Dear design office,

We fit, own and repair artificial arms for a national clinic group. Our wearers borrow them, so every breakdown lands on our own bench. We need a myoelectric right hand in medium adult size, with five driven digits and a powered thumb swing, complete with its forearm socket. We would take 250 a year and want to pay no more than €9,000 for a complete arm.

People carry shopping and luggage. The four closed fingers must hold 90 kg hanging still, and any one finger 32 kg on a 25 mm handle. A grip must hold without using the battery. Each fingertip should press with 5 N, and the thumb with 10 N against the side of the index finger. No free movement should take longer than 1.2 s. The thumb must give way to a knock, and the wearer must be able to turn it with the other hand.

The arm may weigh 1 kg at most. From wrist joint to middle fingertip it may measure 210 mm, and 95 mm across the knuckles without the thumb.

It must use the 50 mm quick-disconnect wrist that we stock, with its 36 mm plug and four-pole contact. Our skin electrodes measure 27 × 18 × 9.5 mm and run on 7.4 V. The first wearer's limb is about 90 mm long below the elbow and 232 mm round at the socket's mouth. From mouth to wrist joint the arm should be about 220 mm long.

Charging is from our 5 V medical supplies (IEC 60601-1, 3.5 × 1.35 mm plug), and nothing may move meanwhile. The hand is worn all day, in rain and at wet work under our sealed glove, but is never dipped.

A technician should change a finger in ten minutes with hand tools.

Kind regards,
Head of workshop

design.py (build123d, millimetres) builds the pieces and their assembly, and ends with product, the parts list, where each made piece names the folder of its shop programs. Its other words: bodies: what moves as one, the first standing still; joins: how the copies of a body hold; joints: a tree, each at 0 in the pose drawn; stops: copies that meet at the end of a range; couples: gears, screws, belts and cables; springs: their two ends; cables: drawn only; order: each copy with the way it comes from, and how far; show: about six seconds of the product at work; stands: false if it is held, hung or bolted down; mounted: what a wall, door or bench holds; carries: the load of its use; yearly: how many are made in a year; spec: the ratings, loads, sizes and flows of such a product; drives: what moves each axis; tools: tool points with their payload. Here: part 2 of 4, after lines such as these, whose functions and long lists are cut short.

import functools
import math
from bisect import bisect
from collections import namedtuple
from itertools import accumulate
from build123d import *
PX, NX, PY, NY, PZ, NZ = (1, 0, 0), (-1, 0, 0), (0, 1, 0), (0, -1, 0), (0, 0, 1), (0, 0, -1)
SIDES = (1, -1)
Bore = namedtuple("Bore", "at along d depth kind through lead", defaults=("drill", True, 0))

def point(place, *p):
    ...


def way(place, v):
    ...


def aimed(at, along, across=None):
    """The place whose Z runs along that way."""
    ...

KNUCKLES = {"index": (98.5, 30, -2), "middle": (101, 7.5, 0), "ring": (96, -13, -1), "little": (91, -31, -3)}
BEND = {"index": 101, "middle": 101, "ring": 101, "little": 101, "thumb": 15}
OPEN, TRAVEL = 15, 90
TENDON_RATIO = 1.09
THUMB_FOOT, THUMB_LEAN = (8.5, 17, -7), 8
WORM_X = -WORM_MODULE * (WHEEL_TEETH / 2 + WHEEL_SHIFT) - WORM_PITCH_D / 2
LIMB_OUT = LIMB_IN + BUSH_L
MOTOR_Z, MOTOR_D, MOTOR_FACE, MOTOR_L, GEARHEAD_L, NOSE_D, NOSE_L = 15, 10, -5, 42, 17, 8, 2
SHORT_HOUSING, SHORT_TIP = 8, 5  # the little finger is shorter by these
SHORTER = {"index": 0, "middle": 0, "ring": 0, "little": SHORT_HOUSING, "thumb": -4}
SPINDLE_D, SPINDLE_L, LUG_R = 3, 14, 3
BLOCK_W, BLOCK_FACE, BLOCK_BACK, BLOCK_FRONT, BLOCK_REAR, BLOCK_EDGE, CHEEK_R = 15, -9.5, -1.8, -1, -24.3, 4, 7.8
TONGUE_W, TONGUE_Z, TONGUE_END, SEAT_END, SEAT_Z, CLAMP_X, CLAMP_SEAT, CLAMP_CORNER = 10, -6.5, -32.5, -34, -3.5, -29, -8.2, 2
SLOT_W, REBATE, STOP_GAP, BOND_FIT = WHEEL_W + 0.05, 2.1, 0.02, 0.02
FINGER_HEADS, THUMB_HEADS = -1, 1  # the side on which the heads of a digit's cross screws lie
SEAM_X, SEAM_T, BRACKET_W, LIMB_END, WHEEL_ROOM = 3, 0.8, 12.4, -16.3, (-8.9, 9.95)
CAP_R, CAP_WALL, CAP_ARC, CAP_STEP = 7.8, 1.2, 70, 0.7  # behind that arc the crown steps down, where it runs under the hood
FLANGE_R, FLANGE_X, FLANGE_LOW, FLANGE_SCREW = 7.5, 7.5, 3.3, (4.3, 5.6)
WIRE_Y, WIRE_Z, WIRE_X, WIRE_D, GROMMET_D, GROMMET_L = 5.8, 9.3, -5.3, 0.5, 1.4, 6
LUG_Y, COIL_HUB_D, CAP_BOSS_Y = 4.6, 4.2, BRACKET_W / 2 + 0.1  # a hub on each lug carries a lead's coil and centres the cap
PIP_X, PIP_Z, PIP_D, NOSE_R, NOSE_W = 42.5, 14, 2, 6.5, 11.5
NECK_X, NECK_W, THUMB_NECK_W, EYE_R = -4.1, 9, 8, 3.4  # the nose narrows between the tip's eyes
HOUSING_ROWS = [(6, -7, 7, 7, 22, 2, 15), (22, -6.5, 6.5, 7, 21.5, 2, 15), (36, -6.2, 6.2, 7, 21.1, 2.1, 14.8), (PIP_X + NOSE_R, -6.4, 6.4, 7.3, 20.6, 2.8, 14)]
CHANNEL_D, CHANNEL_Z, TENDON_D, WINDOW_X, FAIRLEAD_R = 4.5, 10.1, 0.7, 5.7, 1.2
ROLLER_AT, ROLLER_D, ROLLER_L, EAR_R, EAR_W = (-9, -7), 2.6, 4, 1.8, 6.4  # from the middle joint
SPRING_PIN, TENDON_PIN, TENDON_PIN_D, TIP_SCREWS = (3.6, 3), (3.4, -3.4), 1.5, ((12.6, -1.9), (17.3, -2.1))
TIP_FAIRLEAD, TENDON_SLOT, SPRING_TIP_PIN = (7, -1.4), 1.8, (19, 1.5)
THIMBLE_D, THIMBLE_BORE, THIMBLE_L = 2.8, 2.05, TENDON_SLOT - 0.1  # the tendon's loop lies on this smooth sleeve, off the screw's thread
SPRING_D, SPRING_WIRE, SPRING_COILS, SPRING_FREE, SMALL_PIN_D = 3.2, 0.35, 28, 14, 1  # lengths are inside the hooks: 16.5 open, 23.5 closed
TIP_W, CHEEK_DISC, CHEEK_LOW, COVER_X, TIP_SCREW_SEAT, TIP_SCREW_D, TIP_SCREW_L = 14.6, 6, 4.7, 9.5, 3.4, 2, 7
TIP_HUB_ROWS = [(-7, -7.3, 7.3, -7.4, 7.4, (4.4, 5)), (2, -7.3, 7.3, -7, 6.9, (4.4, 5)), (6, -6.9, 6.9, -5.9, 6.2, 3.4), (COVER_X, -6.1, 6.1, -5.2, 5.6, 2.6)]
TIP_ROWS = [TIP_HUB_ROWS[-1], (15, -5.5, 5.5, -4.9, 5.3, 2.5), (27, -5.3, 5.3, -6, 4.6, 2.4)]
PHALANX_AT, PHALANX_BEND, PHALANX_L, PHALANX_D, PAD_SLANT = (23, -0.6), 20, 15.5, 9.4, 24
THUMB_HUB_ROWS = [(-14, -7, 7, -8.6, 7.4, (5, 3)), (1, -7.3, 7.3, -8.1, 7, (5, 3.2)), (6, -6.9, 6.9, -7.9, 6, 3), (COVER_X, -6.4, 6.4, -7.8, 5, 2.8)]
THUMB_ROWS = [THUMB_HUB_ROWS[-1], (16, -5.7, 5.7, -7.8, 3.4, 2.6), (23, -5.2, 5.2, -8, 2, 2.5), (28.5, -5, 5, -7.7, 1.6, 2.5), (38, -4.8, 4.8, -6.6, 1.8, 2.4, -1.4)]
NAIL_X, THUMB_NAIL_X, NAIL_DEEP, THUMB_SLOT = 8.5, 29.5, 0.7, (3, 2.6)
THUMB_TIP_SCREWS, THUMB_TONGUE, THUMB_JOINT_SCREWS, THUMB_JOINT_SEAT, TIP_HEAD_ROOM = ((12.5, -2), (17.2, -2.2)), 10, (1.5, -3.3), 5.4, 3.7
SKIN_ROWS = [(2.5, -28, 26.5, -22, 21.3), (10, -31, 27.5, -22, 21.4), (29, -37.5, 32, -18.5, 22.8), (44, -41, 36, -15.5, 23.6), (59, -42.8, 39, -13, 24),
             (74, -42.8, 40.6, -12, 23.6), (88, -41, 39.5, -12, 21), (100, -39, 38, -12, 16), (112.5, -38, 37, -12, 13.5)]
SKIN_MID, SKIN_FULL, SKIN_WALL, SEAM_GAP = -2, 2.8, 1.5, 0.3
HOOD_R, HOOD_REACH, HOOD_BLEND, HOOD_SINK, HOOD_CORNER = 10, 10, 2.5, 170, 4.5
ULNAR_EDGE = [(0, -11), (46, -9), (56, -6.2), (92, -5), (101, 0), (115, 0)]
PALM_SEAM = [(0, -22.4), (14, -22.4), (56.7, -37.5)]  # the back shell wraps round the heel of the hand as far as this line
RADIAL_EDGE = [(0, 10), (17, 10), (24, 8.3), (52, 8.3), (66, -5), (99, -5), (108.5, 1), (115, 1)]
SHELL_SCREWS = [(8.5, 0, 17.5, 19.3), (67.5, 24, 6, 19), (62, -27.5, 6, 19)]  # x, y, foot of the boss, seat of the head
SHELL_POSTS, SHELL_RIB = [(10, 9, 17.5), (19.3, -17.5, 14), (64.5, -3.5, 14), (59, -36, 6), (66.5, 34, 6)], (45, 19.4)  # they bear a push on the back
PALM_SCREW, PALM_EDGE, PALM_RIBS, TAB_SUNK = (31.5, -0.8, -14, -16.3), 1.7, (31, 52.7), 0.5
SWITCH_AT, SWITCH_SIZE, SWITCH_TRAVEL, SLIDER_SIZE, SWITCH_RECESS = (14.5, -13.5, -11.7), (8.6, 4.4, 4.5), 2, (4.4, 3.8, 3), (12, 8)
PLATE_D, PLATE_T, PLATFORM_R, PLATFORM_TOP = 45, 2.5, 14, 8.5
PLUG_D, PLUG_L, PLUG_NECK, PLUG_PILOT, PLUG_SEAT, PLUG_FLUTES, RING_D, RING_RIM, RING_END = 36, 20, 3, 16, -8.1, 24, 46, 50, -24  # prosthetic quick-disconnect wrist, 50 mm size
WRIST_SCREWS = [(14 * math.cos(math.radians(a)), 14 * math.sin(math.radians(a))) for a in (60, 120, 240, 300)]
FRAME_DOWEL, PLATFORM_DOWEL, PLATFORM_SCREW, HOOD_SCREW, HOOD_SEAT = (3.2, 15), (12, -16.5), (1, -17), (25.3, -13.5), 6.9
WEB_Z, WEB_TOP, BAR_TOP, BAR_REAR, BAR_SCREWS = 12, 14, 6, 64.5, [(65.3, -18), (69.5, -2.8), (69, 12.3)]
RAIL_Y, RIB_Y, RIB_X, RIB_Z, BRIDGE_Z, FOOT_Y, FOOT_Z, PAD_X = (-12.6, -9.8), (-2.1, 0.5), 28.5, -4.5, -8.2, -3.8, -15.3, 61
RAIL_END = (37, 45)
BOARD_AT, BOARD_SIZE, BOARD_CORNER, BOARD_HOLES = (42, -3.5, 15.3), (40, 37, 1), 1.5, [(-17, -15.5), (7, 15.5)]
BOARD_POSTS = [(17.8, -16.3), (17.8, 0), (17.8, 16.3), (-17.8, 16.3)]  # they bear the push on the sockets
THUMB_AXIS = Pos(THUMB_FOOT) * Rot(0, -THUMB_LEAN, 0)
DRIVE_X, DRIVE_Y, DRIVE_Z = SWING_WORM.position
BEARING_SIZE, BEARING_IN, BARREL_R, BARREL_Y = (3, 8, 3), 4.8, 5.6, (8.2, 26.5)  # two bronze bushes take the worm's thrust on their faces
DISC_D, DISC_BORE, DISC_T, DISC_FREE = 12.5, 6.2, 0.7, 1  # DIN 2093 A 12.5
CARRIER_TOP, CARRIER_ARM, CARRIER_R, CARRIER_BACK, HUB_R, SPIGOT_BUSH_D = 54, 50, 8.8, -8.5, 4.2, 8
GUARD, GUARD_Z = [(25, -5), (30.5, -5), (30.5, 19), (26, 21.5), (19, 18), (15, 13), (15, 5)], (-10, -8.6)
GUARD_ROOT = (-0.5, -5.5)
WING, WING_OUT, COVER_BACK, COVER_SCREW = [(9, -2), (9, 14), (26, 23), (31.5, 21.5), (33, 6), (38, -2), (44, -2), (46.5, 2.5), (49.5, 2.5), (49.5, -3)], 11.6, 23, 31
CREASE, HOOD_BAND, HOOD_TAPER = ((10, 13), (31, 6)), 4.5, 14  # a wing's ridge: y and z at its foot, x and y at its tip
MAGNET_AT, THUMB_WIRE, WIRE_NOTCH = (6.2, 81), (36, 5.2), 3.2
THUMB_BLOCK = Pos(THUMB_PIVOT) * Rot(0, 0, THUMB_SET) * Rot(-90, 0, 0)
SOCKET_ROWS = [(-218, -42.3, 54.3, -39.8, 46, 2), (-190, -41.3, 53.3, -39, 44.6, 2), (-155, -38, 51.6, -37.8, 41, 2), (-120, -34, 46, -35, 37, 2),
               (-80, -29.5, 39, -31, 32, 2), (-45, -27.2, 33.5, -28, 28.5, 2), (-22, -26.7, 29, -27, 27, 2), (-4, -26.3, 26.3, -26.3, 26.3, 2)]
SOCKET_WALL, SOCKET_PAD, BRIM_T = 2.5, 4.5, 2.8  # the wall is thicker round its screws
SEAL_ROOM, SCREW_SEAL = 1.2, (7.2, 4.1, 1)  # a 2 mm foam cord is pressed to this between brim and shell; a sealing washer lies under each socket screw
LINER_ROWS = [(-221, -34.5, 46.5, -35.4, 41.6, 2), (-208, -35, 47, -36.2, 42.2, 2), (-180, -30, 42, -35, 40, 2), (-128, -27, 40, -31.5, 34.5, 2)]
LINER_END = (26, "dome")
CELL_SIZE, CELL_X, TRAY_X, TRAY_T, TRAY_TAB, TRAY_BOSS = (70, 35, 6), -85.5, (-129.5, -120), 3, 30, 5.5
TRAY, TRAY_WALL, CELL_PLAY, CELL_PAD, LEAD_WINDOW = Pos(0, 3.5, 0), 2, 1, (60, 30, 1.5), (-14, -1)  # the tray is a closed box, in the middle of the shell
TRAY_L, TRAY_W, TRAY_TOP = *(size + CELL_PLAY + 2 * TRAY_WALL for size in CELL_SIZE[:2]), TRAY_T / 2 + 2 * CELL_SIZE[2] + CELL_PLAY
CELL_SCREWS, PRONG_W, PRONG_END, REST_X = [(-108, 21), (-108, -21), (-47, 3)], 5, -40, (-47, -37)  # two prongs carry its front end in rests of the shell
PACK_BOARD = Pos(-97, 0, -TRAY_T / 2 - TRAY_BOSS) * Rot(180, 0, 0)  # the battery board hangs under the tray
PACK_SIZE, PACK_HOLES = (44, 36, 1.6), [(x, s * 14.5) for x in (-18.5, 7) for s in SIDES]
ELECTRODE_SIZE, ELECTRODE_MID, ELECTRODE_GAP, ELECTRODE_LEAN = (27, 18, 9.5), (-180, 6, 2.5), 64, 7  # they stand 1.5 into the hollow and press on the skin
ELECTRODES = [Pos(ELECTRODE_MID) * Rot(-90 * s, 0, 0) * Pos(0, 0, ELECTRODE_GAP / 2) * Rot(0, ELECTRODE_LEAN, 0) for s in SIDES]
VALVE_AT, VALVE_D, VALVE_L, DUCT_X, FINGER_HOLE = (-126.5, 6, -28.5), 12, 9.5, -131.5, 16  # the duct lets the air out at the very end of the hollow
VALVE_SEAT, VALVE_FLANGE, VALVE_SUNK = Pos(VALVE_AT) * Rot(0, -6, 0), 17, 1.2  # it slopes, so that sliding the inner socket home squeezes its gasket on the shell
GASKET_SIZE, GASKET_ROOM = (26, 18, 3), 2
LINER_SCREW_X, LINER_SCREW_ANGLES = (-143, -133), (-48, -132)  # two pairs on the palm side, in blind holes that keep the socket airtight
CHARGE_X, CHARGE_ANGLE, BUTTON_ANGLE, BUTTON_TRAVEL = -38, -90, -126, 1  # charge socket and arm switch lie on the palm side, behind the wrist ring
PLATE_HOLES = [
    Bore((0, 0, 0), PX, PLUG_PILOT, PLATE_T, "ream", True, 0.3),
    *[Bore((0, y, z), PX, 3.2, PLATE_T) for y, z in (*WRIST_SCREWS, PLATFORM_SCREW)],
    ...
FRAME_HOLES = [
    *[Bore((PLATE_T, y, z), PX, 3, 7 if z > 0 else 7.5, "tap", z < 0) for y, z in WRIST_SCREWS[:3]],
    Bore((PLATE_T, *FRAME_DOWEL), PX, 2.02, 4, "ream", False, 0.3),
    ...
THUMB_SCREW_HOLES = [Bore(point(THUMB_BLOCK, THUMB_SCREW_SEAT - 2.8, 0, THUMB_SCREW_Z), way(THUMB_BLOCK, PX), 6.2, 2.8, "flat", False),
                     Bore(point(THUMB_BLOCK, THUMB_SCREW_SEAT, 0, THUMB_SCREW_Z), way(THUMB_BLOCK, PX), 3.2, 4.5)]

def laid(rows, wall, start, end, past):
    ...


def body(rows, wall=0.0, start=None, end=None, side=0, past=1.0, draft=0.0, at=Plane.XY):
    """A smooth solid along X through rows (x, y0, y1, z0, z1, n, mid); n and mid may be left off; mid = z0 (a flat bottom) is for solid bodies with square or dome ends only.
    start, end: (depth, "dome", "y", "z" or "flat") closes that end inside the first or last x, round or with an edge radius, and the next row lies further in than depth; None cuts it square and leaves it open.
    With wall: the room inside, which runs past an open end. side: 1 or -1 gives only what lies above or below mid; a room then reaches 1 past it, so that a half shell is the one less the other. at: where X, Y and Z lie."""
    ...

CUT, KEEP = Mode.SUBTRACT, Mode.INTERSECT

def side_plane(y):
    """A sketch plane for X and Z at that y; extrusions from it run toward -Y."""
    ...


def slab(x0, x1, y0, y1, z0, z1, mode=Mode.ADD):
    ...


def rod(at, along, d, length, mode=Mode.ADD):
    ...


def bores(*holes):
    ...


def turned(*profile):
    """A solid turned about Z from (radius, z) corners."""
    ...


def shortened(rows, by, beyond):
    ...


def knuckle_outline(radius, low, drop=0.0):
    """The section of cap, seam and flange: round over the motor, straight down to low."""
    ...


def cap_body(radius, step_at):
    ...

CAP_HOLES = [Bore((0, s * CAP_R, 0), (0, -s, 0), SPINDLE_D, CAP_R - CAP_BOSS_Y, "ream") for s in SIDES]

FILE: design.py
def make_knuckle_cap():
    with BuildPart() as cap:
        add(cap_body(CAP_R, CAP_ARC))
        with BuildSketch(side_plane(CAP_R)):  # open toward the block
            Polygon((-24, -LIMB_OUT + 0.1), (-24, -24), (0, -24), (0, 1.6), (-CHEEK_R - 0.5, 1.6), (-CHEEK_R - 0.5, -LIMB_OUT + 0.1), align=None)
        extrude(amount=2 * CAP_R, mode=CUT)
        rod((0, -CAP_R, 0), PY, 2 * LUG_R, 2 * CAP_R)
        add(cap_body(CAP_R - CAP_WALL, CAP_ARC - 3), mode=CUT)
        slab(-LUG_R, LUG_R, CAP_WALL - CAP_R, CAP_R - CAP_WALL, -LUG_R, LUG_R, CUT)
        for s in SIDES:  # ledges that lie on the upper limb keep the seam shut
            slab(WORM_X - 1.5, WORM_X + 4, s * 4.4, s * (CAP_R - 0.6), LIMB_OUT, LIMB_OUT + CAP_WALL)
        for s in SIDES:  # each eye has a boss toward its hub, and a ramp on which it springs 0.7 over the spindle's end
            rod((0, s * CAP_BOSS_Y, 0), (0, s, 0), COIL_HUB_D, CAP_WALL)
            with BuildSketch(Plane.XY.offset(-LUG_R)):
                Polygon(*[(SPINDLE_D / 2 + 0.2, s * CAP_BOSS_Y), (LUG_R + 0.1, s * CAP_BOSS_Y), (LUG_R + 0.1, s * SPINDLE_L / 2)][::s], align=None)
            extrude(amount=2 * LUG_R, mode=CUT)
        bores(*CAP_HOLES)
    return cap.part


def housing_holes(short):
    x, deep = PIP_X - short, MOTOR_FACE + MOTOR_L - max(short, 0) + 0.8 - SEAM_X
    finger = [Bore((x, NECK_W / 2, PIP_Z), NY, PIP_D + BOND_FIT, NECK_W, "ream"),
              *[Bore((x + ROLLER_AT[0], s * EAR_W / 2, PIP_Z + ROLLER_AT[1]), (0, -s, 0), SMALL_PIN_D, 1.5) for s in SIDES],
              *[Bore((x + SPRING_PIN[0], s * NECK_W / 2, PIP_Z + SPRING_PIN[1]), (0, -s, 0), 1.05, NECK_W / 2) for s in SIDES]]
    thumb = [Bore((x, s * THUMB_NECK_W / 2, PIP_Z + z), (0, -s, 0), d, THUMB_NECK_W / 2, kind) for z in THUMB_JOINT_SCREWS for s, d, kind in ((1, 2.05, "drill"), (-1, 2, "tap"))]
    return [Bore((SEAM_X, 0, CHANNEL_Z), PX, CHANNEL_D, deep, "flat", False),
            Bore((SEAM_X, 0, MOTOR_Z), PX, MOTOR_D + 0.1, deep, "flat", False, 0.3),
            *[Bore((SEAM_X, s * FLANGE_SCREW[0], FLANGE_SCREW[1]), PX, 2.2, FLANGE_X - SEAM_X) for s in SIDES],
            *(finger if short >= 0 else thumb)]


def motor_housing(short):
    x = PIP_X - short
    roller = (x + ROLLER_AT[0], PIP_Z + ROLLER_AT[1])
    with BuildPart() as housing:
        with BuildSketch(Plane.YZ.offset(SEAM_X)):
            add(knuckle_outline(FLANGE_R, FLANGE_LOW))
        extrude(amount=FLANGE_X - SEAM_X)
        add(body(shortened(HOUSING_ROWS, short, 20), end=(NOSE_R, "dome")))
        for s in SIDES:  # flats for the tip's cheeks
            slab(x - CHEEK_DISC - 0.5, x + NOSE_R, s * (NOSE_W if short >= 0 else THUMB_NECK_W) / 2, s * 8, 0, 24, CUT)
            slab(x + NECK_X, x + NOSE_R, s * NECK_W / 2, s * 8, 0, 24, CUT)
        if short >= 0:  # a finger: the thumb has no tendon
            with BuildSketch(side_plane(EAR_W / 2)):  # the roller's ears
                with Locations((roller[0], roller[1] + 1.2)):
                    SlotCenterToCenter(2.4, 2 * EAR_R, rotation=90)
            extrude(amount=EAR_W)
            with BuildSketch(side_plane(8)):  # room for the tendon pin
                Polygon((x - 7, 4), (x + 8, 4), (x + 8, PIP_Z - 1.7), (x - 5.2, PIP_Z - 1.7), (x - 5.2, 9), (x - 7, 6.9), align=None)
            extrude(amount=16, mode=CUT)
            slab(roller[0] - 2.8, x - 4, -ROLLER_L / 2 - 0.1, ROLLER_L / 2 + 0.1, 4, CHANNEL_Z, CUT)
            with BuildSketch(Plane.XY.offset(PIP_Z + 5.2)):  # spring slot
                with Locations((x + 4.5, 0)):
                    SlotOverall(12, SPRING_D + 0.5)
            extrude(amount=-8, mode=CUT)
            with BuildSketch(side_plane(CHANNEL_D / 2 + 0.05)):  # the tendon runs over this round edge
                with Locations((WINDOW_X + FAIRLEAD_R, CHANNEL_Z - CHANNEL_D / 2 - FAIRLEAD_R + 0.05)):
                    Rectangle(FAIRLEAD_R, 3, align=(Align.MAX, Align.MIN))
                    Circle(FAIRLEAD_R, mode=CUT)
            extrude(amount=CHANNEL_D + 0.1, mode=CUT)
        slab(SEAM_X, WINDOW_X, -CHANNEL_D / 2 - 0.05, CHANNEL_D / 2 + 0.05, FLANGE_LOW, CHANNEL_Z + 1, CUT)  # window for sector and tendon
        with BuildSketch(Plane.YZ.offset(SEAM_X)):  # the leads cross to the sides here
            with Locations((0, WIRE_Z + 0.2)):
                RectangleRounded(13, 2.8, 1.1)
        extrude(amount=FLANGE_X - SEAM_X - 1, mode=CUT)
        slab(FLANGE_X - 1.6, FLANGE_X, -8, 8, MOTOR_Z + 6.1, 24, CUT)  # slot across the back of the flange
        bores(*housing_holes(short))
    return housing.part


def make_motor_housing():
    return motor_housing(0)


def make_short_motor_housing():
    return motor_housing(SHORT_HOUSING)


def make_thumb_housing():
    return motor_housing(SHORTER["thumb"])


ROLLER_PROFILE = [(ROLLER_D / 2, 0), (ROLLER_D / 2, 0.3), (ROLLER_D / 2 - 0.2, 1.2), (ROLLER_D / 2 - 0.2, ROLLER_L - 1.2), (ROLLER_D / 2, ROLLER_L - 0.3), (ROLLER_D / 2, ROLLER_L)]
ROLLER_BORE = 1.2  # it runs on a coiled spring pin, which is 1.05 to 1.15 across where it is free


def make_tendon_roller():
    return turned((ROLLER_BORE / 2, 0), *ROLLER_PROFILE, (ROLLER_BORE / 2, ROLLER_L))


# ---------------------------------------------------------------- Tips
# The tapered spigot that carries a tip's cover: x, width, z0, z1 from its root to its end
TIP_SPIGOT = ((COVER_X, 9, -4.1, 4.9), (19, 8, -4, 3.8), (31, 5.6, -3.8, 0.2))
SHORT_SPIGOT = (*TIP_SPIGOT[:2], (22, 6, -3.9, 1.2))
THUMB_SPIGOT = ((COVER_X, 9.4, -6.2, 2.6), (32, 5.6, -4.2, -0.8))


def tip_spigot(ends, play=0.0):
    with BuildPart() as spigot:
        for x, wide, z0, z1 in ends:
            with BuildSketch(Plane.YZ.offset(x)):
                with Locations((0, (z0 + z1) / 2)):
                    RectangleRounded(wide - play, z1 - z0 - play, 0.36 * (z1 - z0))
        loft(ruled=True)
    return spigot.part


TIP_EYES = [Bore((0, s * TIP_W / 2, 0), (0, -s, 0), PIP_D + 0.1, (TIP_W - NECK_W) / 2, "ream") for s in SIDES]
THUMB_EYES = [Bore((0, s * TIP_W / 2, z), (0, -s, 0), 2.1, (TIP_W - THUMB_NECK_W) / 2, "ream") for z in THUMB_JOINT_SCREWS for s in SIDES]


def tip_screw_holes(screws, heads):
    for x, z in screws:
        rod((x, heads * TIP_SCREW_SEAT, z), (0, heads, 0), TIP_HEAD_ROOM, 4, CUT)
        rod((x, heads * TIP_SCREW_SEAT, z), (0, -heads, 0), 0.8 * TIP_SCREW_D, 9, CUT)


def finger_core(spigot):
    wide, narrow, (guide_x, guide_z) = NOSE_W + 0.6, NECK_W + 0.6, TIP_FAIRLEAD
    hook_end, floor = SPRING_TIP_PIN[0] + 1.2, SPRING_TIP_PIN[1] - SPRING_D / 2 - 0.15
    with BuildSketch() as nose_room:
        Circle(NOSE_R + 0.45)
        Polygon((0, -8), (8.6, -8), (8, -4.5), (6, -2), (0, 0), align=None)
    with BuildPart() as core:
        add(body(TIP_HUB_ROWS))
        with BuildSketch(side_plane(8)):  # round cheeks
            with Locations((CHEEK_LOW - CHEEK_DISC, 0)):
                Circle(CHEEK_LOW)
                Polygon((0, -CHEEK_LOW), (12, -CHEEK_LOW - 1), (12, CHEEK_LOW + 1), (0, CHEEK_LOW), align=None)
        extrude(amount=16, mode=KEEP)
        extrude(side_plane(narrow / 2) * nose_room.sketch, narrow, mode=CUT)
        with BuildSketch(side_plane(wide / 2)):  # the cheeks stay thick round their eyes and over the tendon's pin
            add(nose_room.sketch)
            with Locations((4, 0)):
                SlotCenterToCenter(8, 2 * EYE_R, mode=CUT)
        extrude(amount=wide, mode=CUT)
        add(tip_spigot(spigot, 0.1))
        with BuildSketch(side_plane(SPRING_D / 2 + 0.3)):  # spring slot
            Polygon((0, guide_z), (9, guide_z), (11, floor), (hook_end, floor), (hook_end, 8), (0, 8), align=None)
        extrude(amount=SPRING_D + 0.6, mode=CUT)
        with BuildSketch(side_plane(TENDON_SLOT / 2)) as slot:  # the tendon comes over a round edge
            Polygon((0, -8), (guide_x, -8), TIP_FAIRLEAD, (guide_x + 1.8, guide_z), (TIP_SCREWS[0][0], -5.4), (TIP_SCREWS[0][0], 1), (0, 1), align=None)
            fillet(slot.vertices().sort_by_distance((*TIP_FAIRLEAD, 0))[:2], FAIRLEAD_R)
            with Locations(TIP_SCREWS[0]):  # window for the thimble and the loop on it
                Rectangle(THIMBLE_D + 2 * TENDON_D + 0.4, 8)
        extrude(amount=TENDON_SLOT, mode=CUT)
        tip_screw_holes(TIP_SCREWS, FINGER_HEADS)
        rod((TENDON_PIN[0], TIP_W / 2, TENDON_PIN[1]), NY, TENDON_PIN_D + 0.1, TIP_W, CUT)
        rod((SPRING_TIP_PIN[0], TIP_W / 2, SPRING_TIP_PIN[1]), NY, SMALL_PIN_D + 0.1, TIP_W, CUT)
        bores(*TIP_EYES)
    return core.part


def make_tip_core():
    return finger_core(TIP_SPIGOT)


def make_short_tip_core():
    return finger_core(SHORT_SPIGOT)


def make_thumb_tip_core():
    with BuildPart() as core:
        add(body(THUMB_HUB_ROWS))
        with BuildSketch(side_plane(8)) as outline:  # round cheeks and tongue
            Circle(CHEEK_DISC)
            Polygon((0, -CHEEK_DISC), (12, -CHEEK_DISC - 1), (12, CHEEK_DISC + 1), (0, CHEEK_DISC), align=None)
            Polygon((-THUMB_TONGUE, -11), (12, -11), (12, 0), (-3, 0), (-4.5, -4.6), (-THUMB_TONGUE, -6), align=None)
            fillet(outline.vertices().group_by(Axis.X)[0], 1.5)
        extrude(amount=16, mode=KEEP)
        with BuildSketch(side_plane(THUMB_NECK_W / 2)):  # room for the housing's nose; the screws clamp one cheek to it
            Circle(NOSE_R + 0.45)
            Polygon((-7, -4.9), (0, -4.9), (0, 8), (-7, 8), align=None)
        extrude(amount=THUMB_NECK_W + 0.3, mode=CUT)
        add(tip_spigot(THUMB_SPIGOT, 0.1))
        with BuildSketch(Plane.YZ.offset(-2.5)):  # the tongue lies along the housing
            with Locations((0, MOTOR_Z - PIP_Z)):
                Ellipse(6.8, 8.3)
            with Locations((0, -4.6)):
                Rectangle(16, 6, align=(Align.CENTER, Align.MAX), mode=KEEP)
        extrude(amount=-THUMB_TONGUE, mode=CUT)
        slab(-2.5, 0.5, -THUMB_NECK_W / 2 - 0.3, THUMB_NECK_W / 2, -7.3, 0, CUT)
        slab(0, COVER_X, -THUMB_SLOT[0] / 2, THUMB_SLOT[0] / 2, THUMB_SLOT[1], 8, CUT)  # slot in the hub's back
        tip_screw_holes(THUMB_TIP_SCREWS, THUMB_HEADS)
        for z in THUMB_JOINT_SCREWS:
            rod((0, THUMB_JOINT_SEAT, z), PY, 4, 3, CUT)
        bores(*THUMB_EYES)
    return core.part


def nail():
    """The flat that is sunk for a nail, from the middle of its root."""
    with BuildPart() as flat:
        with BuildSketch(Plane.XY.offset(-NAIL_DEEP)):
            SlotOverall(24, 10, align=(Align.MIN, Align.CENTER))
        extrude(amount=3)
    return flat.part


@functools.cache
def tip_skin(short):
    root = Pos(PHALANX_AT[0] - short, 0, PHALANX_AT[1]) * Rot(0, PHALANX_BEND, 0)
    with BuildPart() as phalanx:
        rod(root.position, way(root, PX), PHALANX_D, PHALANX_L + 4)
        split(bisect_by=Plane(origin=point(root, PHALANX_L, 0, 0), z_dir=way(root * Rot(0, PAD_SLANT, 0), PX)), keep=Keep.BOTTOM)
        fillet(phalanx.faces().sort_by(Axis.X)[-1].edges(), 0.9)
        add(root * Pos(NAIL_X, 0, PHALANX_D / 2) * nail(), mode=CUT)
    with BuildPart() as skin:
        add(body(shortened(TIP_ROWS, short, 20), end=(1.5, "flat")))
        add(phalanx.part)
    return skin.part


@functools.cache
def thumb_skin():
    with BuildPart() as skin:
        add(body(THUMB_ROWS, end=(6, "dome")))
        add(Pos(THUMB_NAIL_X, 0, THUMB_ROWS[-2][4]) * nail(), mode=CUT)
    return skin.part


def tip_cover(skin, spigot, screws, heads=FINGER_HEADS):
    with BuildPart() as cover:
        add(skin)
        add(tip_spigot(spigot), mode=CUT)
        for x, z in screws:
            rod((x, 0, z), (0, heads, 0), TIP_HEAD_ROOM, 8, CUT)
    return cover.part


def make_tip_cover():
    return tip_cover(tip_skin(0), TIP_SPIGOT, TIP_SCREWS)


def make_short_tip_cover():
    return tip_cover(tip_skin(SHORT_TIP), SHORT_SPIGOT, TIP_SCREWS)


def make_thumb_tip_cover():
    return tip_cover(thumb_skin(), THUMB_SPIGOT, THUMB_TIP_SCREWS, THUMB_HEADS)


def tip_bend(name):
    return 0 if name == "thumb" else TENDON_RATIO * (BEND[name] - OPEN)


def spring_ends(name):
    """Where the return spring's hooks bear on the far sides of their pins, from the middle joint."""
    near, far = Vector(SPRING_PIN[0], 0, SPRING_PIN[1]), Vector(point(Rot(0, tip_bend(name), 0), SPRING_TIP_PIN[0], 0, SPRING_TIP_PIN[1]))
    past = (far - near).normalized() * SMALL_PIN_D / 2
    return near - past, far + past


SPRING_L = (spring_ends("little")[1] - spring_ends("little")[0]).length


def tube(outer, inner, length):
    with BuildPart() as piece:
        with BuildSketch():
            Circle(outer / 2)
            Circle(inner / 2, mode=CUT)
        extrude(amount=length)
    return piece.part


def make_tendon_thimble():
    return tube(THIMBLE_D, THIMBLE_BORE, THIMBLE_L)


def make_return_spring():
    return tube(SPRING_D, SPRING_D - 2 * SPRING_WIRE, SPRING_L)


# ---------------------------------------------------------------- Back shell and covers
def skin_row(x):
    """y0, y1, z0, z1 of the hand's body at x, on a smooth curve through its rows."""
    k = min(bisect([r[0] for r in SKIN_ROWS], x), len(SKIN_ROWS) - 1)
    before, a, b, after = (SKIN_ROWS[min(max(i, 0), len(SKIN_ROWS) - 1)] for i in range(max(k, 1) - 2, max(k, 1) + 2))
    h, t = b[0] - a[0], (x - a[0]) / (b[0] - a[0])
    return [(1 + 2 * t) * (1 - t) ** 2 * a[i] + t * t * (3 - 2 * t) * b[i] + h * t * (1 - t) ** 2 * (b[i] - before[i]) / (b[0] - before[0])
            + h * t * t * (t - 1) * (after[i] - a[i]) / (after[0] - a[0]) for i in range(1, 5)]


def skin_height(x, row, y, z):
    """How far a point lies outside the hand's body with its four knuckle hoods blended in."""
    y0, y1, z0, z1 = row
    wide, high = (y1 - y0) / 2, (z1 if z > SKIN_MID else z0) - SKIN_MID
    u, v = abs(y - y0 - wide) / wide + 1e-9, abs((z - SKIN_MID) / high)
    size = (u ** SKIN_FULL + v ** SKIN_FULL) ** (1 / SKIN_FULL)
    out = (size - 1) * size ** (SKIN_FULL - 1) / math.hypot(u ** (SKIN_FULL - 1) / wide, v ** (SKIN_FULL - 1) / high)
    for kx, ky, kz in KNUCKLES.values():
        hood = math.hypot(y - ky, z - kz - min(max(z - kz, 0), MOTOR_Z)) - HOOD_R + max(kx - x, 0) ** 2 / HOOD_SINK
        out = min(out, hood) - max(HOOD_BLEND - abs(out - hood), 0) ** 2 / (4 * HOOD_BLEND)
    return out

def skin_section(x, inset):
    """Points round the skin at x, from the middle of the palm over the thumb side and the back."""
    row, lanes = skin_row(x), [k[1] for k in KNUCKLES.values()]
    spread = min((row[1] - row[0]) / 84, 1) if x < 74 else 1
    across = lambda y: y * spread + (1 - spread) * (row[0] + row[1])
    rays = [(across(lanes[0] * k / 3), -90) for k in range(3)]
    rays += [(across(lanes[0]), a) for a in (-90, -65, -40, -15, 10, 30, 48, 60, 70, 80)]
    for a, b in zip(lanes, lanes[1:]):
        rays += [(across(a + (b - a) * f), 90) for f in (0, 0.14, 0.27, 0.37, 0.44, 0.5, 0.56, 0.63, 0.73, 0.86)]
    rays += [(across(lanes[-1]), 180 - a) for a in (90, 80, 70, 60, 48, 30, 10, -15, -40, -65, -90)]
    rays += [(across(lanes[-1] * k / 3), -90) for k in (2, 1)]
    points = []
    for y, angle in rays:
        dy, dz, near, far = math.cos(math.radians(angle)), math.sin(math.radians(angle)), 0, 40
        for _ in range(22):
            r = (near + far) / 2
            near, far = (r, far) if skin_height(x, row, y + r * dy, r * dz) < -inset else (near, r)
        points.append(Vector(x, y + r * dy, r * dz))
    return points


@functools.cache
def hand_skin(inset):
    first, last = SKIN_ROWS[0][0] + inset, SKIN_ROWS[-1][0] + inset
    guide = skin_section(88, 0)
    run = [0, *accumulate((b - a).length for a, b in zip(guide, guide[1:] + guide[:1]))]
    stations = [first + (last - first) * k / 27 for k in range(28)]
    return Solid.make_loft([Wire([Edge.make_spline(skin_section(x, inset), periodic=True, parameters=run)]) for x in stations])


def above(edge, y0, y1, lift=0.0):
    """All that lies over an edge line, between two y."""
    with BuildPart() as room:
        with BuildSketch(side_plane(y1)):
            Polygon(*[(x, z + lift) for x, z in edge], (edge[-1][0], 40), (edge[0][0], 40), align=None)
        extrude(amount=y1 - y0)
    return room.part


def heel(gap):
    """All that lies on the little finger's side of the palm's seam."""
    with BuildPart() as room:
        with BuildSketch(Plane.XY.offset(-30)):
            Polygon((0, -50), (PALM_SEAM[-1][0] - gap, -50), *[(max(x - gap, 0), y - gap) for x, y in PALM_SEAM[::-1]], align=None)
        extrude(amount=30)
    return room.part


def wrist_opening():
    with BuildPart() as opening:
        rod((0, 0, 0), PX, PLATE_D + 0.4, PLATE_T + SKIN_WALL + 0.1)
        slab(0, 9, -30, 30, -15.8, 12, KEEP)
        slab(0, PLATE_T + SKIN_WALL + 0.1, -11.4, 11.4, 0, 17.8)
    return opening.part


def make_back_shell():
    lanes, clear = list(KNUCKLES.values()), HOOD_R - SKIN_WALL
    with BuildPart() as room:
        add(hand_skin(SKIN_WALL))
        for x, y, foot, _ in SHELL_SCREWS:
            rod((x, y, foot), PZ, 7.6, 24, CUT)
        for x, y, foot in SHELL_POSTS:
            rod((x, y, foot + 0.1), PZ, 4, 24, CUT)
        with BuildSketch(Plane.YZ.offset(SHELL_RIB[0])):  # rib across the back, over the board
            Polygon((-45, 0), (-37, 0), (-32, 12), (-22, SHELL_RIB[1] - 1), (-12, SHELL_RIB[1]), (15, SHELL_RIB[1]), (28, 13), (45, 13), (45, 30), (-45, 30), align=None)
        extrude(amount=2, mode=CUT)
        for a, b in zip(lanes, lanes[1:]):  # ribs between the knuckle blocks
            rear, front, low = max(a[0], b[0]) + BLOCK_REAR + 1.6, min(a[0], b[0]), min(a[2], b[2]) + SEAT_Z
            with BuildSketch(side_plane(a[1] - clear)):
                Polygon((rear, low), (front - 8, low), (front + 4, 8), (front + 4, 30), (rear + 10, 30), (rear + 10, low + 2), (rear, low + 2), align=None)
            extrude(amount=a[1] - b[1] - 2 * clear, mode=CUT)
    with BuildPart() as trim:
        add([heel(SEAM_GAP), above(ULNAR_EDGE, -50, 0), above(RADIAL_EDGE, 22, 50), above([(0, 10), (70, 10), (70, -9), (115, -9)], 0, 22)])
        slab(0, 70, -22, 0, -20, 0, CUT)
        edges = [50, *((a[1] + b[1]) / 2 for a, b in zip(lanes, lanes[1:])), -50]
        for (x, y, _), y1, y0 in zip(lanes, edges, edges[1:]):  # each hood ends over its own knuckle, with round corners
            with BuildSketch(Plane.XY.offset(-20)):
                with Locations((x + HOOD_REACH - HOOD_CORNER, y0)):
                    Rectangle(25, y1 - y0, align=Align.MIN)
                with Locations((x, y)):
                    RectangleRounded(2 * HOOD_REACH, 2 * HOOD_R + 1, HOOD_CORNER, mode=CUT)
            extrude(amount=60, mode=CUT)
        for a, b in zip(lanes, lanes[1:]):
            with BuildSketch(Plane.XY.offset(-20)):
                with Locations((min(a[0], b[0]) + 5, (a[1] + b[1]) / 2)):
                    SlotOverall(30, max(a[1] - b[1] - 2 * HOOD_R + 0.6, 1), align=(Align.MIN, Align.CENTER))
            extrude(amount=60, mode=CUT)
    with BuildPart() as shell:
        add(hand_skin(0))
        add(trim.part, mode=KEEP)
        add(room.part, mode=CUT)
        add(wrist_opening(), mode=CUT)
        for x, y, foot, seat in SHELL_SCREWS:
            rod((x, y, foot), PZ, 2.9, 24, CUT)
            rod((x, y, seat), PZ, 5.6, 8, CUT)
    return shell.part


def make_palm_cover():
    x, y, foot, seat = PALM_SCREW
    (sx, sy, sz), (long, wide, high), (recess_l, recess_w) = SWITCH_AT, SWITCH_SIZE, SWITCH_RECESS
    window = SLIDER_SIZE[0] + SWITCH_TRAVEL + 0.8
    with BuildPart() as ribs:  # they pass a grip's force to the frame
        for x0, x1, y0, y1, top in ((RAIL_END[1] + 1, 61, *RAIL_Y, RIB_Z), (RIB_X + 12, 64, *RIB_Y, RIB_Z), (21, RAIL_END[1] + 1, *RAIL_Y, BRIDGE_Z), (PLATE_T, 10, RAIL_Y[0], FOOT_Y, FOOT_Z),
                                    (66.5, 70.5, -5, -0.6, SEAT_Z), (PALM_RIBS[0], PALM_RIBS[0] + 2.4, -33, -4, BRIDGE_Z), (PALM_RIBS[1], PALM_RIBS[1] + 3.2, -37, 0, RIB_Z)):
            slab(x0, x1, y0 + 0.3, y1 - 0.3, top - 0.1, -30)
    with BuildPart() as room:
        add(hand_skin(SKIN_WALL))
        rod((x, y, foot), NZ, 8.6, 12, CUT)
        slab(sx - wide / 2 - 1.8, sx + wide / 2 + 1.8, sy - long / 2 - 2, sy + long / 2 + 2, sz - 1.5, -30, CUT)
        slab(sx - recess_w / 2 - SKIN_WALL, sx + recess_w / 2 + SKIN_WALL, sy - recess_l / 2 - SKIN_WALL, sy + recess_l / 2 + SKIN_WALL, sz - high + 0.5, -30, CUT)
        add(ribs.part, mode=CUT)
    with BuildPart() as trim:
        with BuildSketch(Plane.XY.offset(-30)):
            Polygon((0, -50), (66, -50), (66, -10), (71, -10), (71, -0.3), (66, -0.3), (66, 1), (41, 1), (36, PALM_EDGE + 0.4), (28, PALM_EDGE + 0.4), (26, PALM_EDGE), (0, PALM_EDGE), align=None)
            for kx, ky, _ in list(KNUCKLES.values())[2:]:
                with Locations((kx + SEAT_END - SEAM_GAP, ky + BLOCK_W / 2 + SEAM_GAP)):
                    Rectangle(20, BLOCK_W + 2 * SEAM_GAP + 10 * (ky < -30), align=(Align.MIN, Align.MAX), mode=CUT)
        extrude(amount=30)
        add(above(ULNAR_EDGE, -50, 10, -SEAM_GAP), mode=CUT)
        add(ribs.part)
        add(heel(0), mode=CUT)
    with BuildPart() as step:  # the two tabs between the clamps lie lower
        slab(KNUCKLES["ring"][0] + SEAT_END, 75, -30, 5, -30, -8)
        add(hand_skin(TAB_SUNK), mode=CUT)
    with BuildPart() as cover:
        add(hand_skin(0))
        add(trim.part, mode=KEEP)
        add(step.part, mode=CUT)
        add(room.part, mode=CUT)
        add(wrist_opening(), mode=CUT)
        slab(0, PLATFORM_TOP + 0.3, -3.3, 10, -20.3, 0, CUT)  # over the platform's tab
        rod((x, y, foot), NZ, 3.4, 12, CUT)
        rod((x, y, seat), NZ, 6.2, 8, CUT)
        slab(x - 2, x + 2, y, 10, seat, -30, CUT)
        slab(sx - wide / 2 - 0.1, sx + wide / 2 + 0.1, sy - long / 2 - 0.1, sy + long / 2 + 0.1, sz, sz - high, CUT)
        slab(sx - wide / 2 - 0.1, sx + wide / 2 + 0.1, sy - window / 2, sy + window / 2, sz, -30, CUT)
        slab(sx - recess_w / 2, sx + recess_w / 2, sy - recess_l / 2, sy + recess_l / 2, sz - high - 1, -30, CUT)
    return cover.part


def make_switch_slider():
    long, wide, high = SLIDER_SIZE
    with BuildPart() as slider:
        Box(*SLIDER_SIZE, align=(Align.CENTER, Align.CENTER, Align.MIN))
        with Locations((0, 0, high)):
            with GridLocations(1.2, 1, 3, 1):  # grip
                Box(0.5, wide, 0.6, mode=CUT)
        Box(2.2, 1.7, 3.4, mode=CUT)  # takes the switch's lever
    return slider.part


def make_thumb_cover():
    with BuildPart() as cover:
        with BuildSketch(Plane.YZ.offset(WING[0][0])):
            for r, mode in ((WING_OUT, Mode.ADD), (CARRIER_R + 0.3, CUT)):
                with Locations((20, 0)):
                    SlotCenterToCenter(40, 2 * r, mode=mode)
        extrude(amount=WING[-1][0] - WING[0][0])
        with BuildSketch(Plane.XY.offset(-WING_OUT)) as outline:
            Polygon(*[*WING[:-1], (WING[-1][0], -WING_OUT - 1), (COVER_BACK, -WING_OUT - 1), (COVER_BACK - 2, WING[0][1])][::-1], align=None)
            fillet(outline.vertices().filter_by(lambda v: v.Y > 3), 3)
            fillet([outline.vertices().sort_by_distance((*corner, 0))[0] for corner in WING[5:7]], 5)  # the arch round the thumb's block
        extrude(amount=2 * WING_OUT, mode=KEEP)
        for s in SIDES:  # a ridge runs slantwise over each wing and flares toward its foot
            foot = [(WING[0][0], y, s * z) for y, z in ((0, WING_OUT - 0.1), CREASE[0], (WING[1][1] - 1, WING_OUT - 0.1))]
            add(Solid.make_loft([Wire.make_polygon(foot), Vertex(*CREASE[1], s * (WING_OUT - 0.01))], True))
        with BuildSketch(Plane.YZ.offset(GUARD[-1][0] - 0.5)):  # one wing lies on the guard
            with Locations((20, 0)):
                SlotCenterToCenter(40.8, -2 * GUARD_Z[0] + 0.1)
            with Locations((0, GUARD_ROOT[1] + 0.5)):
                Rectangle(80, 10, align=(Align.CENTER, Align.MAX), mode=KEEP)
        extrude(amount=GUARD[1][0] - GUARD[-1][0] + 1, mode=CUT)
        slab(COVER_SCREW - 4.5, COVER_SCREW + 8, CARRIER_BACK, -10, -4, 4)  # seat on the carrier's back
        rod((COVER_SCREW, CARRIER_BACK, 0), NY, 2.4, 5, CUT)
        rod((COVER_SCREW, CARRIER_BACK - 1.4, 0), NY, 4.5, 5, CUT)
        rod(THUMB_SCREW_HOLES[1].at, way(THUMB_BLOCK, NX), 6.4, 8, CUT)
        with BuildSketch(side_plane(-4)):  # the thumb's plug passes through this slot
            with Locations((THUMB_WIRE[0], 0)):
                SlotCenterToCenter(2 * THUMB_WIRE[1], GROMMET_D + 1, rotation=90)
        extrude(amount=9, mode=CUT)
    return cover.part


def make_rotator_cover():
    y, z = THUMB_FOOT[1:]
    with BuildPart() as cover:
        rod((PLATFORM_TOP, y, z), PX, 2 * PLATFORM_R - 1.6, HOOD_BAND)
        extrude(cover.faces().sort_by(Axis.X)[-1], 12 - HOOD_BAND, taper=HOOD_TAPER)
        rod(point(THUMB_AXIS, WING[0][0] - 0.6, 0, 0), way(THUMB_AXIS, PX), 40, 12, CUT)
        with BuildPart(mode=Mode.PRIVATE) as room:
            rod((PLATFORM_TOP, y, z), PX, 2 * PLATFORM_R - 4.6, 5.2)
            for out in (0, 0.12):  # the screw's boss runs into the wall
                rod((PLATFORM_TOP, HOOD_SCREW[0] + out * (HOOD_SCREW[0] - y), HOOD_SCREW[1] + out * (HOOD_SCREW[1] - z)), PX, 4.8, 6, CUT)
        add(room.part, mode=CUT)
        rod(THUMB_FOOT, way(THUMB_AXIS, PX), DISC_D + 1, 12, CUT)
        slab(0, 22, 0, 40, DRIVE_Z - BARREL_R - 0.3, 20, CUT)
        rod((PLATFORM_TOP, *HOOD_SCREW), PX, 1.8, 5.5, CUT)
    return cover.part


# ---------------------------------------------------------------- Forearm socket
def on_forearm(along, angle):
    """The place on the shell, with Z out of the wall."""
    rows = laid(SOCKET_ROWS, 0, None, None, 0)

    def spot(x, a):
        rear, front = rows[bisect([r[0] for r in rows], x) - 1:][:2]
        y0, y1, z0, z1 = (p + (q - p) * (x - rear[0]) / (front[0] - rear[0]) for p, q in zip(rear[1:5], front[1:5]))
        return Vector(x, (y0 + y1 + (y1 - y0) * math.cos(math.radians(a))) / 2, (z0 + z1 + (z1 - z0) * math.sin(math.radians(a))) / 2)

    return aimed(spot(along, angle), (spot(along, angle + 1) - spot(along, angle - 1)).cross(spot(along + 5, angle) - spot(along - 5, angle)))


LINER_SCREWS, INSERT_TOP = [on_forearm(x, angle) for angle in LINER_SCREW_ANGLES for x in LINER_SCREW_X], -SOCKET_PAD - 0.3
CHARGE_PORT, ARM_SWITCH = (on_forearm(CHARGE_X, angle) for angle in (CHARGE_ANGLE, BUTTON_ANGLE))
SOCKET_HOLES = [*[Bore(point(at, 0, 0, 0.5), way(at, NZ), 8.2, 5) for at in (CHARGE_PORT, ARM_SWITCH)], Bore(VALVE_AT, way(VALVE_SEAT, NZ), FINGER_HOLE, 10),
                *[Bore(point(at, 0, 0, 0.1), way(at, NZ), 4.2, SOCKET_PAD + 1) for at in LINER_SCREWS],
                *[Bore(point(at, 0, 0, 0.5), way(at, NZ), 8, SCREW_SEAL[2] + 0.5, "flat", False) for at in LINER_SCREWS]]


def screw_lands(long, wide, deep):
    """A prism under each pair of socket screws, from the shell's outside inward."""
    with BuildPart() as lands:
        for rear, front in zip(LINER_SCREWS[::2], LINER_SCREWS[1::2]):
            with BuildSketch(Plane(origin=(rear.position + front.position) / 2, x_dir=PX, z_dir=(0, *way(rear, PZ)[1:]))):
                RectangleRounded(long, wide, 2)
            extrude(amount=-deep)
    return lands.part


def make_forearm_shell():
    with BuildPart() as pads:
        add(screw_lands(30, 14, 10))
        add(body(SOCKET_ROWS, SOCKET_PAD), mode=CUT)
    with BuildPart() as land:  # flat, for the valve's gasket
        rod(point(VALVE_SEAT, 0, 0, -GASKET_ROOM), way(VALVE_SEAT, NZ), GASKET_SIZE[0] + 2, 4)
    with BuildPart() as rests:  # slotted for the tray's prongs, with a lead-in
        for s in SIDES:
            slab(*REST_X, s * (TRAY_W / 2 - PRONG_W), s * 40, -1.5 * TRAY_T, 1.5 * TRAY_T)
        for x, play in ((REST_X[0], 3), (REST_X[0] + 2, 0.3), (REST_X[1], 0.3)):
            with BuildSketch(Plane.YZ.offset(x)):
                Rectangle(TRAY_W + play, TRAY_T + play)
        loft(ruled=True, mode=CUT)
    with BuildPart() as room:  # open at the elbow
        add(body(SOCKET_ROWS, SOCKET_WALL))
        split(bisect_by=Plane.YZ.offset(RING_END), keep=Keep.BOTTOM)
        add([pads.part, land.part, TRAY * rests.part], mode=CUT)
    with BuildPart() as shell:
        add(body(SOCKET_ROWS))
        fillet(shell.faces().sort_by(Axis.X)[-1].edges(), 1.2)
        add(room.part, mode=CUT)
        rod((RING_END, 0, 0), PX, RING_D + 0.2, -RING_END, CUT)  # the wrist ring is bonded over its whole length
        bores(*SOCKET_HOLES)
    return shell.part


def make_inner_socket():
    (elbow, y0, y1, z0, z1, _), (long, wide, high) = SOCKET_ROWS[0], ELECTRODE_SIZE
    inward, duct, tray_y = way(VALVE_SEAT, PZ), (DUCT_X, VALVE_AT[1], VALVE_AT[2] + VALVE_L), TRAY.position.Y
    with BuildPart() as lugs:  # they reach the shell's pads and hold the inserts
        add(screw_lands(22, 9.5, 27))
        add(body(SOCKET_ROWS, SOCKET_PAD + 0.1), mode=KEEP)
    with BuildPart() as liner:
        for inset, length in ((0, -BRIM_T), (SOCKET_WALL + 0.25, SEAL_ROOM + 3)):  # brim and collar
            with BuildSketch(Plane.YZ.offset(elbow - SEAL_ROOM)):
                with Locations(((y0 + y1) / 2, (z0 + z1) / 2)):
                    Ellipse((y1 - y0) / 2 - inset, (z1 - z0) / 2 - inset)
            extrude(amount=length)
        fillet(liner.edges().sort_by(Axis.X)[0], BRIM_T - 0.5)
        add(body(LINER_ROWS, end=LINER_END))
        with Locations(*ELECTRODES):
            Box(long + 4, wide + 4, 6, align=(Align.CENTER, Align.CENTER, Align.MIN))
        rod(VALVE_AT, inward, VALVE_D + 5, VALVE_SUNK + VALVE_L + 4)
        rod(VALVE_AT, inward, GASKET_SIZE[0], VALVE_SUNK + 2.3)  # collar for the gasket
        rod(duct, PZ, 9, -duct[2])
        add(lugs.part)
        for at in LINER_SCREWS:
            rod(at.position, way(at, NZ), 5, 6.2 - INSERT_TOP, CUT)
        slab(TRAY_X[0] - 10, TRAY_X[0] + 6, tray_y - TRAY_TAB / 2 - 2, tray_y + TRAY_TAB / 2 + 2, -TRAY_T / 2 - 2.6, TRAY_T / 2 + 2.6)  # holder of the cell tray
        slab(*TRAY_X, tray_y - TRAY_TAB / 2 - 0.1, tray_y + TRAY_TAB / 2 + 0.1, -TRAY_T / 2 - 0.1, TRAY_T / 2 + 0.1, CUT)
        add(body(LINER_ROWS, SOCKET_WALL, end=LINER_END, past=4), mode=CUT)
        with Locations(*ELECTRODES):
            Box(long + 0.2, wide + 0.2, 2 * high, mode=CUT)
        rod(VALVE_AT, inward, VALVE_FLANGE + 0.4, VALVE_SUNK, CUT)
        rod(VALVE_AT, inward, VALVE_D + 0.2, VALVE_SUNK + VALVE_L + 1, CUT)
        rod(duct, PZ, 4, -duct[2] - 4, CUT)  # air duct
    return liner.part


def make_elbow_seal():
    elbow, y0, y1, z0, z1, _ = SOCKET_ROWS[0]
    with BuildPart() as seal:  # as it lies when pressed
        with BuildSketch(Plane.YZ.offset(elbow - SEAL_ROOM)):
            with Locations(((y0 + y1) / 2, (z0 + z1) / 2)):
                Ellipse((y1 - y0) / 2 - 0.2, (z1 - z0) / 2 - 0.2)
                Ellipse((y1 - y0) / 2 - SOCKET_WALL, (z1 - z0) / 2 - SOCKET_WALL, mode=CUT)
        extrude(amount=SEAL_ROOM)
    return seal.part


def tray_outline():
    with BuildSketch() as outline:
        with Locations((CELL_X, 0)):
            RectangleRounded(TRAY_L, TRAY_W, TRAY_WALL)
        with Locations(*CELL_SCREWS):
            Circle(2.8)
    return outline.sketch


def make_cell_cover():
    with BuildPart() as cover:
        extrude(tray_outline(), TRAY_WALL)
        with Locations(*CELL_SCREWS):
            Hole(1.25)
    return cover.part


def make_cell_pad():
    with BuildPart() as pad:
        Box(*CELL_PAD, align=(Align.CENTER, Align.CENTER, Align.MIN))
    return pad.part


def make_cell_tray():
    with BuildPart() as tray:
        with BuildSketch() as floor:  # tab and prongs
            with Locations((TRAY_X[0], 0)):
                Rectangle(CELL_X - TRAY_X[0], TRAY_TAB, align=(Align.MIN, Align.CENTER))
            with Locations(*[(PRONG_END, s * (TRAY_W - PRONG_W) / 2) for s in SIDES]):
                Rectangle(12, PRONG_W, align=(Align.MAX, Align.CENTER))
            chamfer(floor.vertices().group_by(Axis.X)[-1], 0.8)
        extrude(amount=TRAY_T / 2, both=True)
        extrude(Pos(0, 0, -TRAY_T / 2) * tray_outline(), TRAY_TOP + TRAY_T / 2)
        with Locations((CELL_X, 0, TRAY_T / 2)):
            Box(TRAY_L - 2 * TRAY_WALL, TRAY_W - 2 * TRAY_WALL, TRAY_TOP, align=(Align.CENTER, Align.CENTER, Align.MIN), mode=CUT)
        slab(CELL_X, PRONG_END, *LEAD_WINDOW, TRAY_T / 2, TRAY_TOP, CUT)
        for x, y in CELL_SCREWS:
            rod((x, y, TRAY_TOP), NZ, 1.7, TRAY_BOSS, CUT)
        for x, y in PACK_HOLES:  # blind, so that no screw reaches a cell
            rod(point(PACK_BOARD, x, y, 0), PZ, 5, TRAY_BOSS)
            rod(point(PACK_BOARD, x, y, 0), PZ, 1.7, TRAY_BOSS, CUT)
    return tray.part


def make_cell():
    with BuildPart() as cell:
        Box(*CELL_SIZE)
        fillet(cell.edges().filter_by(Axis.X), 1.5)
    return cell.part


def make_electrode():
    with BuildPart() as electrode:
        Box(*ELECTRODE_SIZE, align=(Align.CENTER, Align.CENTER, Align.MIN))
        fillet(electrode.edges().filter_by(Axis.Z), 2)
        with GridLocations(9, 1, 3, 1):  # skin contacts
            Box(5, 13, 1)
    return electrode.part


def make_charge_socket():
    with BuildPart() as socket:  # for a DC plug 3.5 x 1.35
        add(turned((0, -12), (4, -12), (4, 0), (5.1, 0), (5.1, 1), (4.6, 1.5), (1.95, 1.5), (1.95, -7.5), (0.65, -7.5), (0.65, 0.5), (0, 0.5)))
        for s in SIDES:
            slab(-0.8, 0.8, s * 2.3, s * 2.7, -15, -12)
    return socket.part


def make_arm_switch():
    return turned((0, -10), (3.6, -10), (4, -9.6), (4, 0), (5.1, 0), (5.1, 1), (4.6, 1.5), (2.8, 1.5), (2.8, -1 - BUTTON_TRAVEL), (0, -1 - BUTTON_TRAVEL))


def make_arm_button():
    return turned((0, -1), (2.75, -1), (2.75, 1.2), (2.45, 1.5), (0, 1.5))


def make_suction_valve():
    r = VALVE_D / 2
    return turned((1.5, -VALVE_L), (r - 0.5, -VALVE_L), (r, 0.5 - VALVE_L), (r, 0), (VALVE_FLANGE / 2, 0), (VALVE_FLANGE / 2, 1), (VALVE_FLANGE / 2 - 1, 2), (4, 2), (4, 3), (0, 3), (0, -4), (1.5, -4))


def make_wrist_ring():
    face, bore = SOCKET_ROWS[-1][0], PLUG_D / 2 + 0.03
    with BuildPart() as ring:
        add(turned((0, RING_END - 6), (7, RING_END - 6), (7, RING_END), (RING_D / 2 - 0.5, RING_END), (RING_D / 2, RING_END + 0.5), (RING_D / 2, face), (RING_RIM / 2, face),
                   (RING_RIM / 2 - 0.5, face + 0.8), (22, face + 0.8), (22, face - 4), (bore, face - 4), (bore, -13), (bore - 1, -13), (bore - 1, -16), (bore, -16),
                   (bore, -PLUG_L - 0.05), (4, -PLUG_L - 0.05), (4, -9), (0, -9)), rotation=(0, 90, 0))  # with its locking race and coaxial plug
        for y, z in WRIST_SCREWS:
            rod((RING_END, y, z), PX, 6.5, 4, CUT)
        slab(RING_END - 6, RING_END - 2, -5.2, 5.2, -1.4, 1.4, CUT)  # socket for the wrist lead
    return ring.part


def make_wrist_plug():
    r = PLUG_D / 2
    with BuildPart() as plug:
        add(turned((0, -8.9), (4.03, -8.9), (4.03, -PLUG_L), (r - 0.6, -PLUG_L), (r, 0.6 - PLUG_L), (r, -16.05), (r - 1.05, -16.05), (r - 1.05, -12.95), (r, -12.95),
                   (r, -PLUG_NECK - 0.6), (r - 0.6, -PLUG_NECK - 0.6), (r - 0.6, -PLUG_NECK), (r, -PLUG_NECK),
                   (r, 0), (PLUG_PILOT / 2 - 0.02, 0), (PLUG_PILOT / 2 - 0.02, 1.6), (PLUG_PILOT / 2 - 0.4, 2), (0, 2)), rotation=(0, 90, 0))
        with BuildSketch(Plane.YZ.offset(-PLUG_L)):  # the detent's flutes
            with PolarLocations(r + 0.8, PLUG_FLUTES):
                Circle(1.3)
        extrude(amount=3.4, mode=CUT)
        for y, z in WRIST_SCREWS:
            rod((0, y, z), NX, 3.2, PLUG_L, CUT)
            rod((PLUG_SEAT, y, z), NX, 5.7, PLUG_L, CUT)
    return plug.part


# ---------------------------------------------------------------- Chassis
def make_wrist_plate():
    with BuildPart() as plate:
        with BuildSketch(Plane.YZ):
            Circle(PLATE_D / 2)
        extrude(amount=PLATE_T)
        bores(*PLATE_HOLES)
    return plate.part


FRAME_OUTLINE = [(PLATE_T, -11), (13, -11), (21, -22.5), (73, -22.5), (73, 16.5), (65, 16.5), (65, 15), (24, 15), (13, 11), (PLATE_T, 11)]
FRAME_WINDOWS = [(17, -3.4, 6, 14), (45, -16.5, 24, 6), (41, 7, 12, 7)]  # x, y, length, width
FOOT_X, HAUNCH_X, HAUNCH_Z, BULKHEAD_T, BULKHEAD_Y, POST_TAIL, ROOT_R = (10, 12), (16, 21.2), 9, 3, 2.2, 7.5, 3.1  # the neck, which frames the rotator's bay


def root_fillet(x, z, toward, y0, y1):
    """Rounds an inside corner that runs along Y; toward: the signs of X and Z on its open side."""
    with BuildPart() as web:
        slab(x, x + toward[0] * ROOT_R, y0, y1, z, z + toward[1] * ROOT_R)
        rod((x + toward[0] * ROOT_R, y0, z + toward[1] * ROOT_R), PY, 2 * ROOT_R, y1 - y0, CUT)
    return web.part


def make_palm_frame():
    x, y, foot, _ = PALM_SCREW
    with BuildPart() as frame:
        with BuildSketch(Plane.XY.offset(HAUNCH_Z)) as web:
            Polygon(*FRAME_OUTLINE, align=None)
            fillet(web.vertices().filter_by(lambda v: PLATE_T < v.X < PAD_X), 3.5)
            for wx, wy, long, wide in FRAME_WINDOWS:
                with Locations((wx, wy)):
                    RectangleRounded(long, wide, 2.6, mode=CUT)
        extrude(amount=SHELL_SCREWS[0][2] - HAUNCH_Z)
        with BuildSketch(side_plane(30)) as profile:  # the back foot runs into the web by a haunch and a fillet
            Polygon((PLATE_T, HAUNCH_Z), *zip(HAUNCH_X, (HAUNCH_Z, WEB_Z)), (80, WEB_Z), (80, WEB_TOP), (FOOT_X[1], WEB_TOP),
                    (FOOT_X[1], SHELL_SCREWS[0][2]), (PLATE_T, SHELL_SCREWS[0][2]), align=None)
            fillet(profile.vertices().filter_by(lambda v: v.X < RIB_X and HAUNCH_Z + 1 < v.Y < WEB_TOP + 1), ROOT_R)
        extrude(amount=60, mode=KEEP)
        slab(PLATE_T, RIB_X, -30, RAIL_Y[0], HAUNCH_Z, WEB_Z, CUT)  # over the transfer box
        slab(PLATE_T, FOOT_X[0], RAIL_Y[0], FOOT_Y, FOOT_Z, RIB_Z)  # palm foot
        slab(PLATE_T, RIB_X, RAIL_Y[0], FOOT_Y, BRIDGE_Z, RIB_Z)  # the rail bridges the rotator, as wide as its foot
        with BuildSketch(Plane.XY.offset(BRIDGE_Z)) as wall:  # a shear wall ties rail, ribs, post and web
            bay = [(RIB_X + BULKHEAD_T, RAIL_Y[1]), (RIB_X + BULKHEAD_T, FOOT_Y)]
            Polygon((RIB_X, RAIL_Y[0]), *[(RAIL_END[0], side) for side in RAIL_Y], *bay, *[(x + POST_TAIL, side) for side in RIB_Y], (x, BULKHEAD_Y), (RIB_X, BULKHEAD_Y), align=None)
            fillet([wall.vertices().sort_by_distance((*corner, 0))[0] for corner in bay], ROOT_R)
        extrude(amount=WEB_Z - BRIDGE_Z)
        add([root_fillet(*corner, RAIL_Y[0], end) for *corner, end in ((FOOT_X[0], BRIDGE_Z, (1, -1), FOOT_Y), (RIB_X, RIB_Z, (-1, 1), FOOT_Y), (RIB_X, WEB_Z, (-1, -1), BULKHEAD_Y))])
        with BuildSketch(side_plane(RAIL_Y[1])):  # the rail runs out into its rib
            Polygon((RIB_X, BRIDGE_Z), (RAIL_END[0], BRIDGE_Z), (RAIL_END[1], RIB_Z), (RIB_X, RIB_Z), align=None)
        extrude(amount=RAIL_Y[1] - RAIL_Y[0])
        slab(RIB_X, KNUCKLES["ring"][0] + SEAT_END, *RAIL_Y, RIB_Z, WEB_Z)
        slab(x, BAR_REAR - 0.2, *RIB_Y, RIB_Z, WEB_Z)
        with BuildSketch(Plane.XY.offset(foot)):  # post for the palm cover
            with Locations((x, y)):
                Circle(2.9)
                Polygon((0.6, -2.8), (POST_TAIL, -1.3), (POST_TAIL, 1.3), (0.6, 2.8), align=None)
        extrude(amount=WEB_Z - foot)
        with BuildSketch(Plane.XY.offset(BAR_TOP)) as pad:  # for the knuckle bar
            Polygon((PAD_X, FRAME_OUTLINE[3][1]), *FRAME_OUTLINE[3:6], (FRAME_OUTLINE[5][0], 6), (PAD_X, 6), align=None)
            fillet(pad.vertices().sort_by_distance((FRAME_OUTLINE[5][0], 6, 0))[0], 3.2)
        extrude(amount=WEB_Z - BAR_TOP)
        with BuildSketch(Plane((*BOARD_AT[:2], WEB_TOP))):
            for posts, d in ((BOARD_HOLES, 5), (BOARD_POSTS, 3.5)):
                with Locations(*posts):
                    Circle(d / 2)
        extrude(amount=BOARD_AT[2] - WEB_TOP)
        bores(*FRAME_HOLES)
    return frame.part
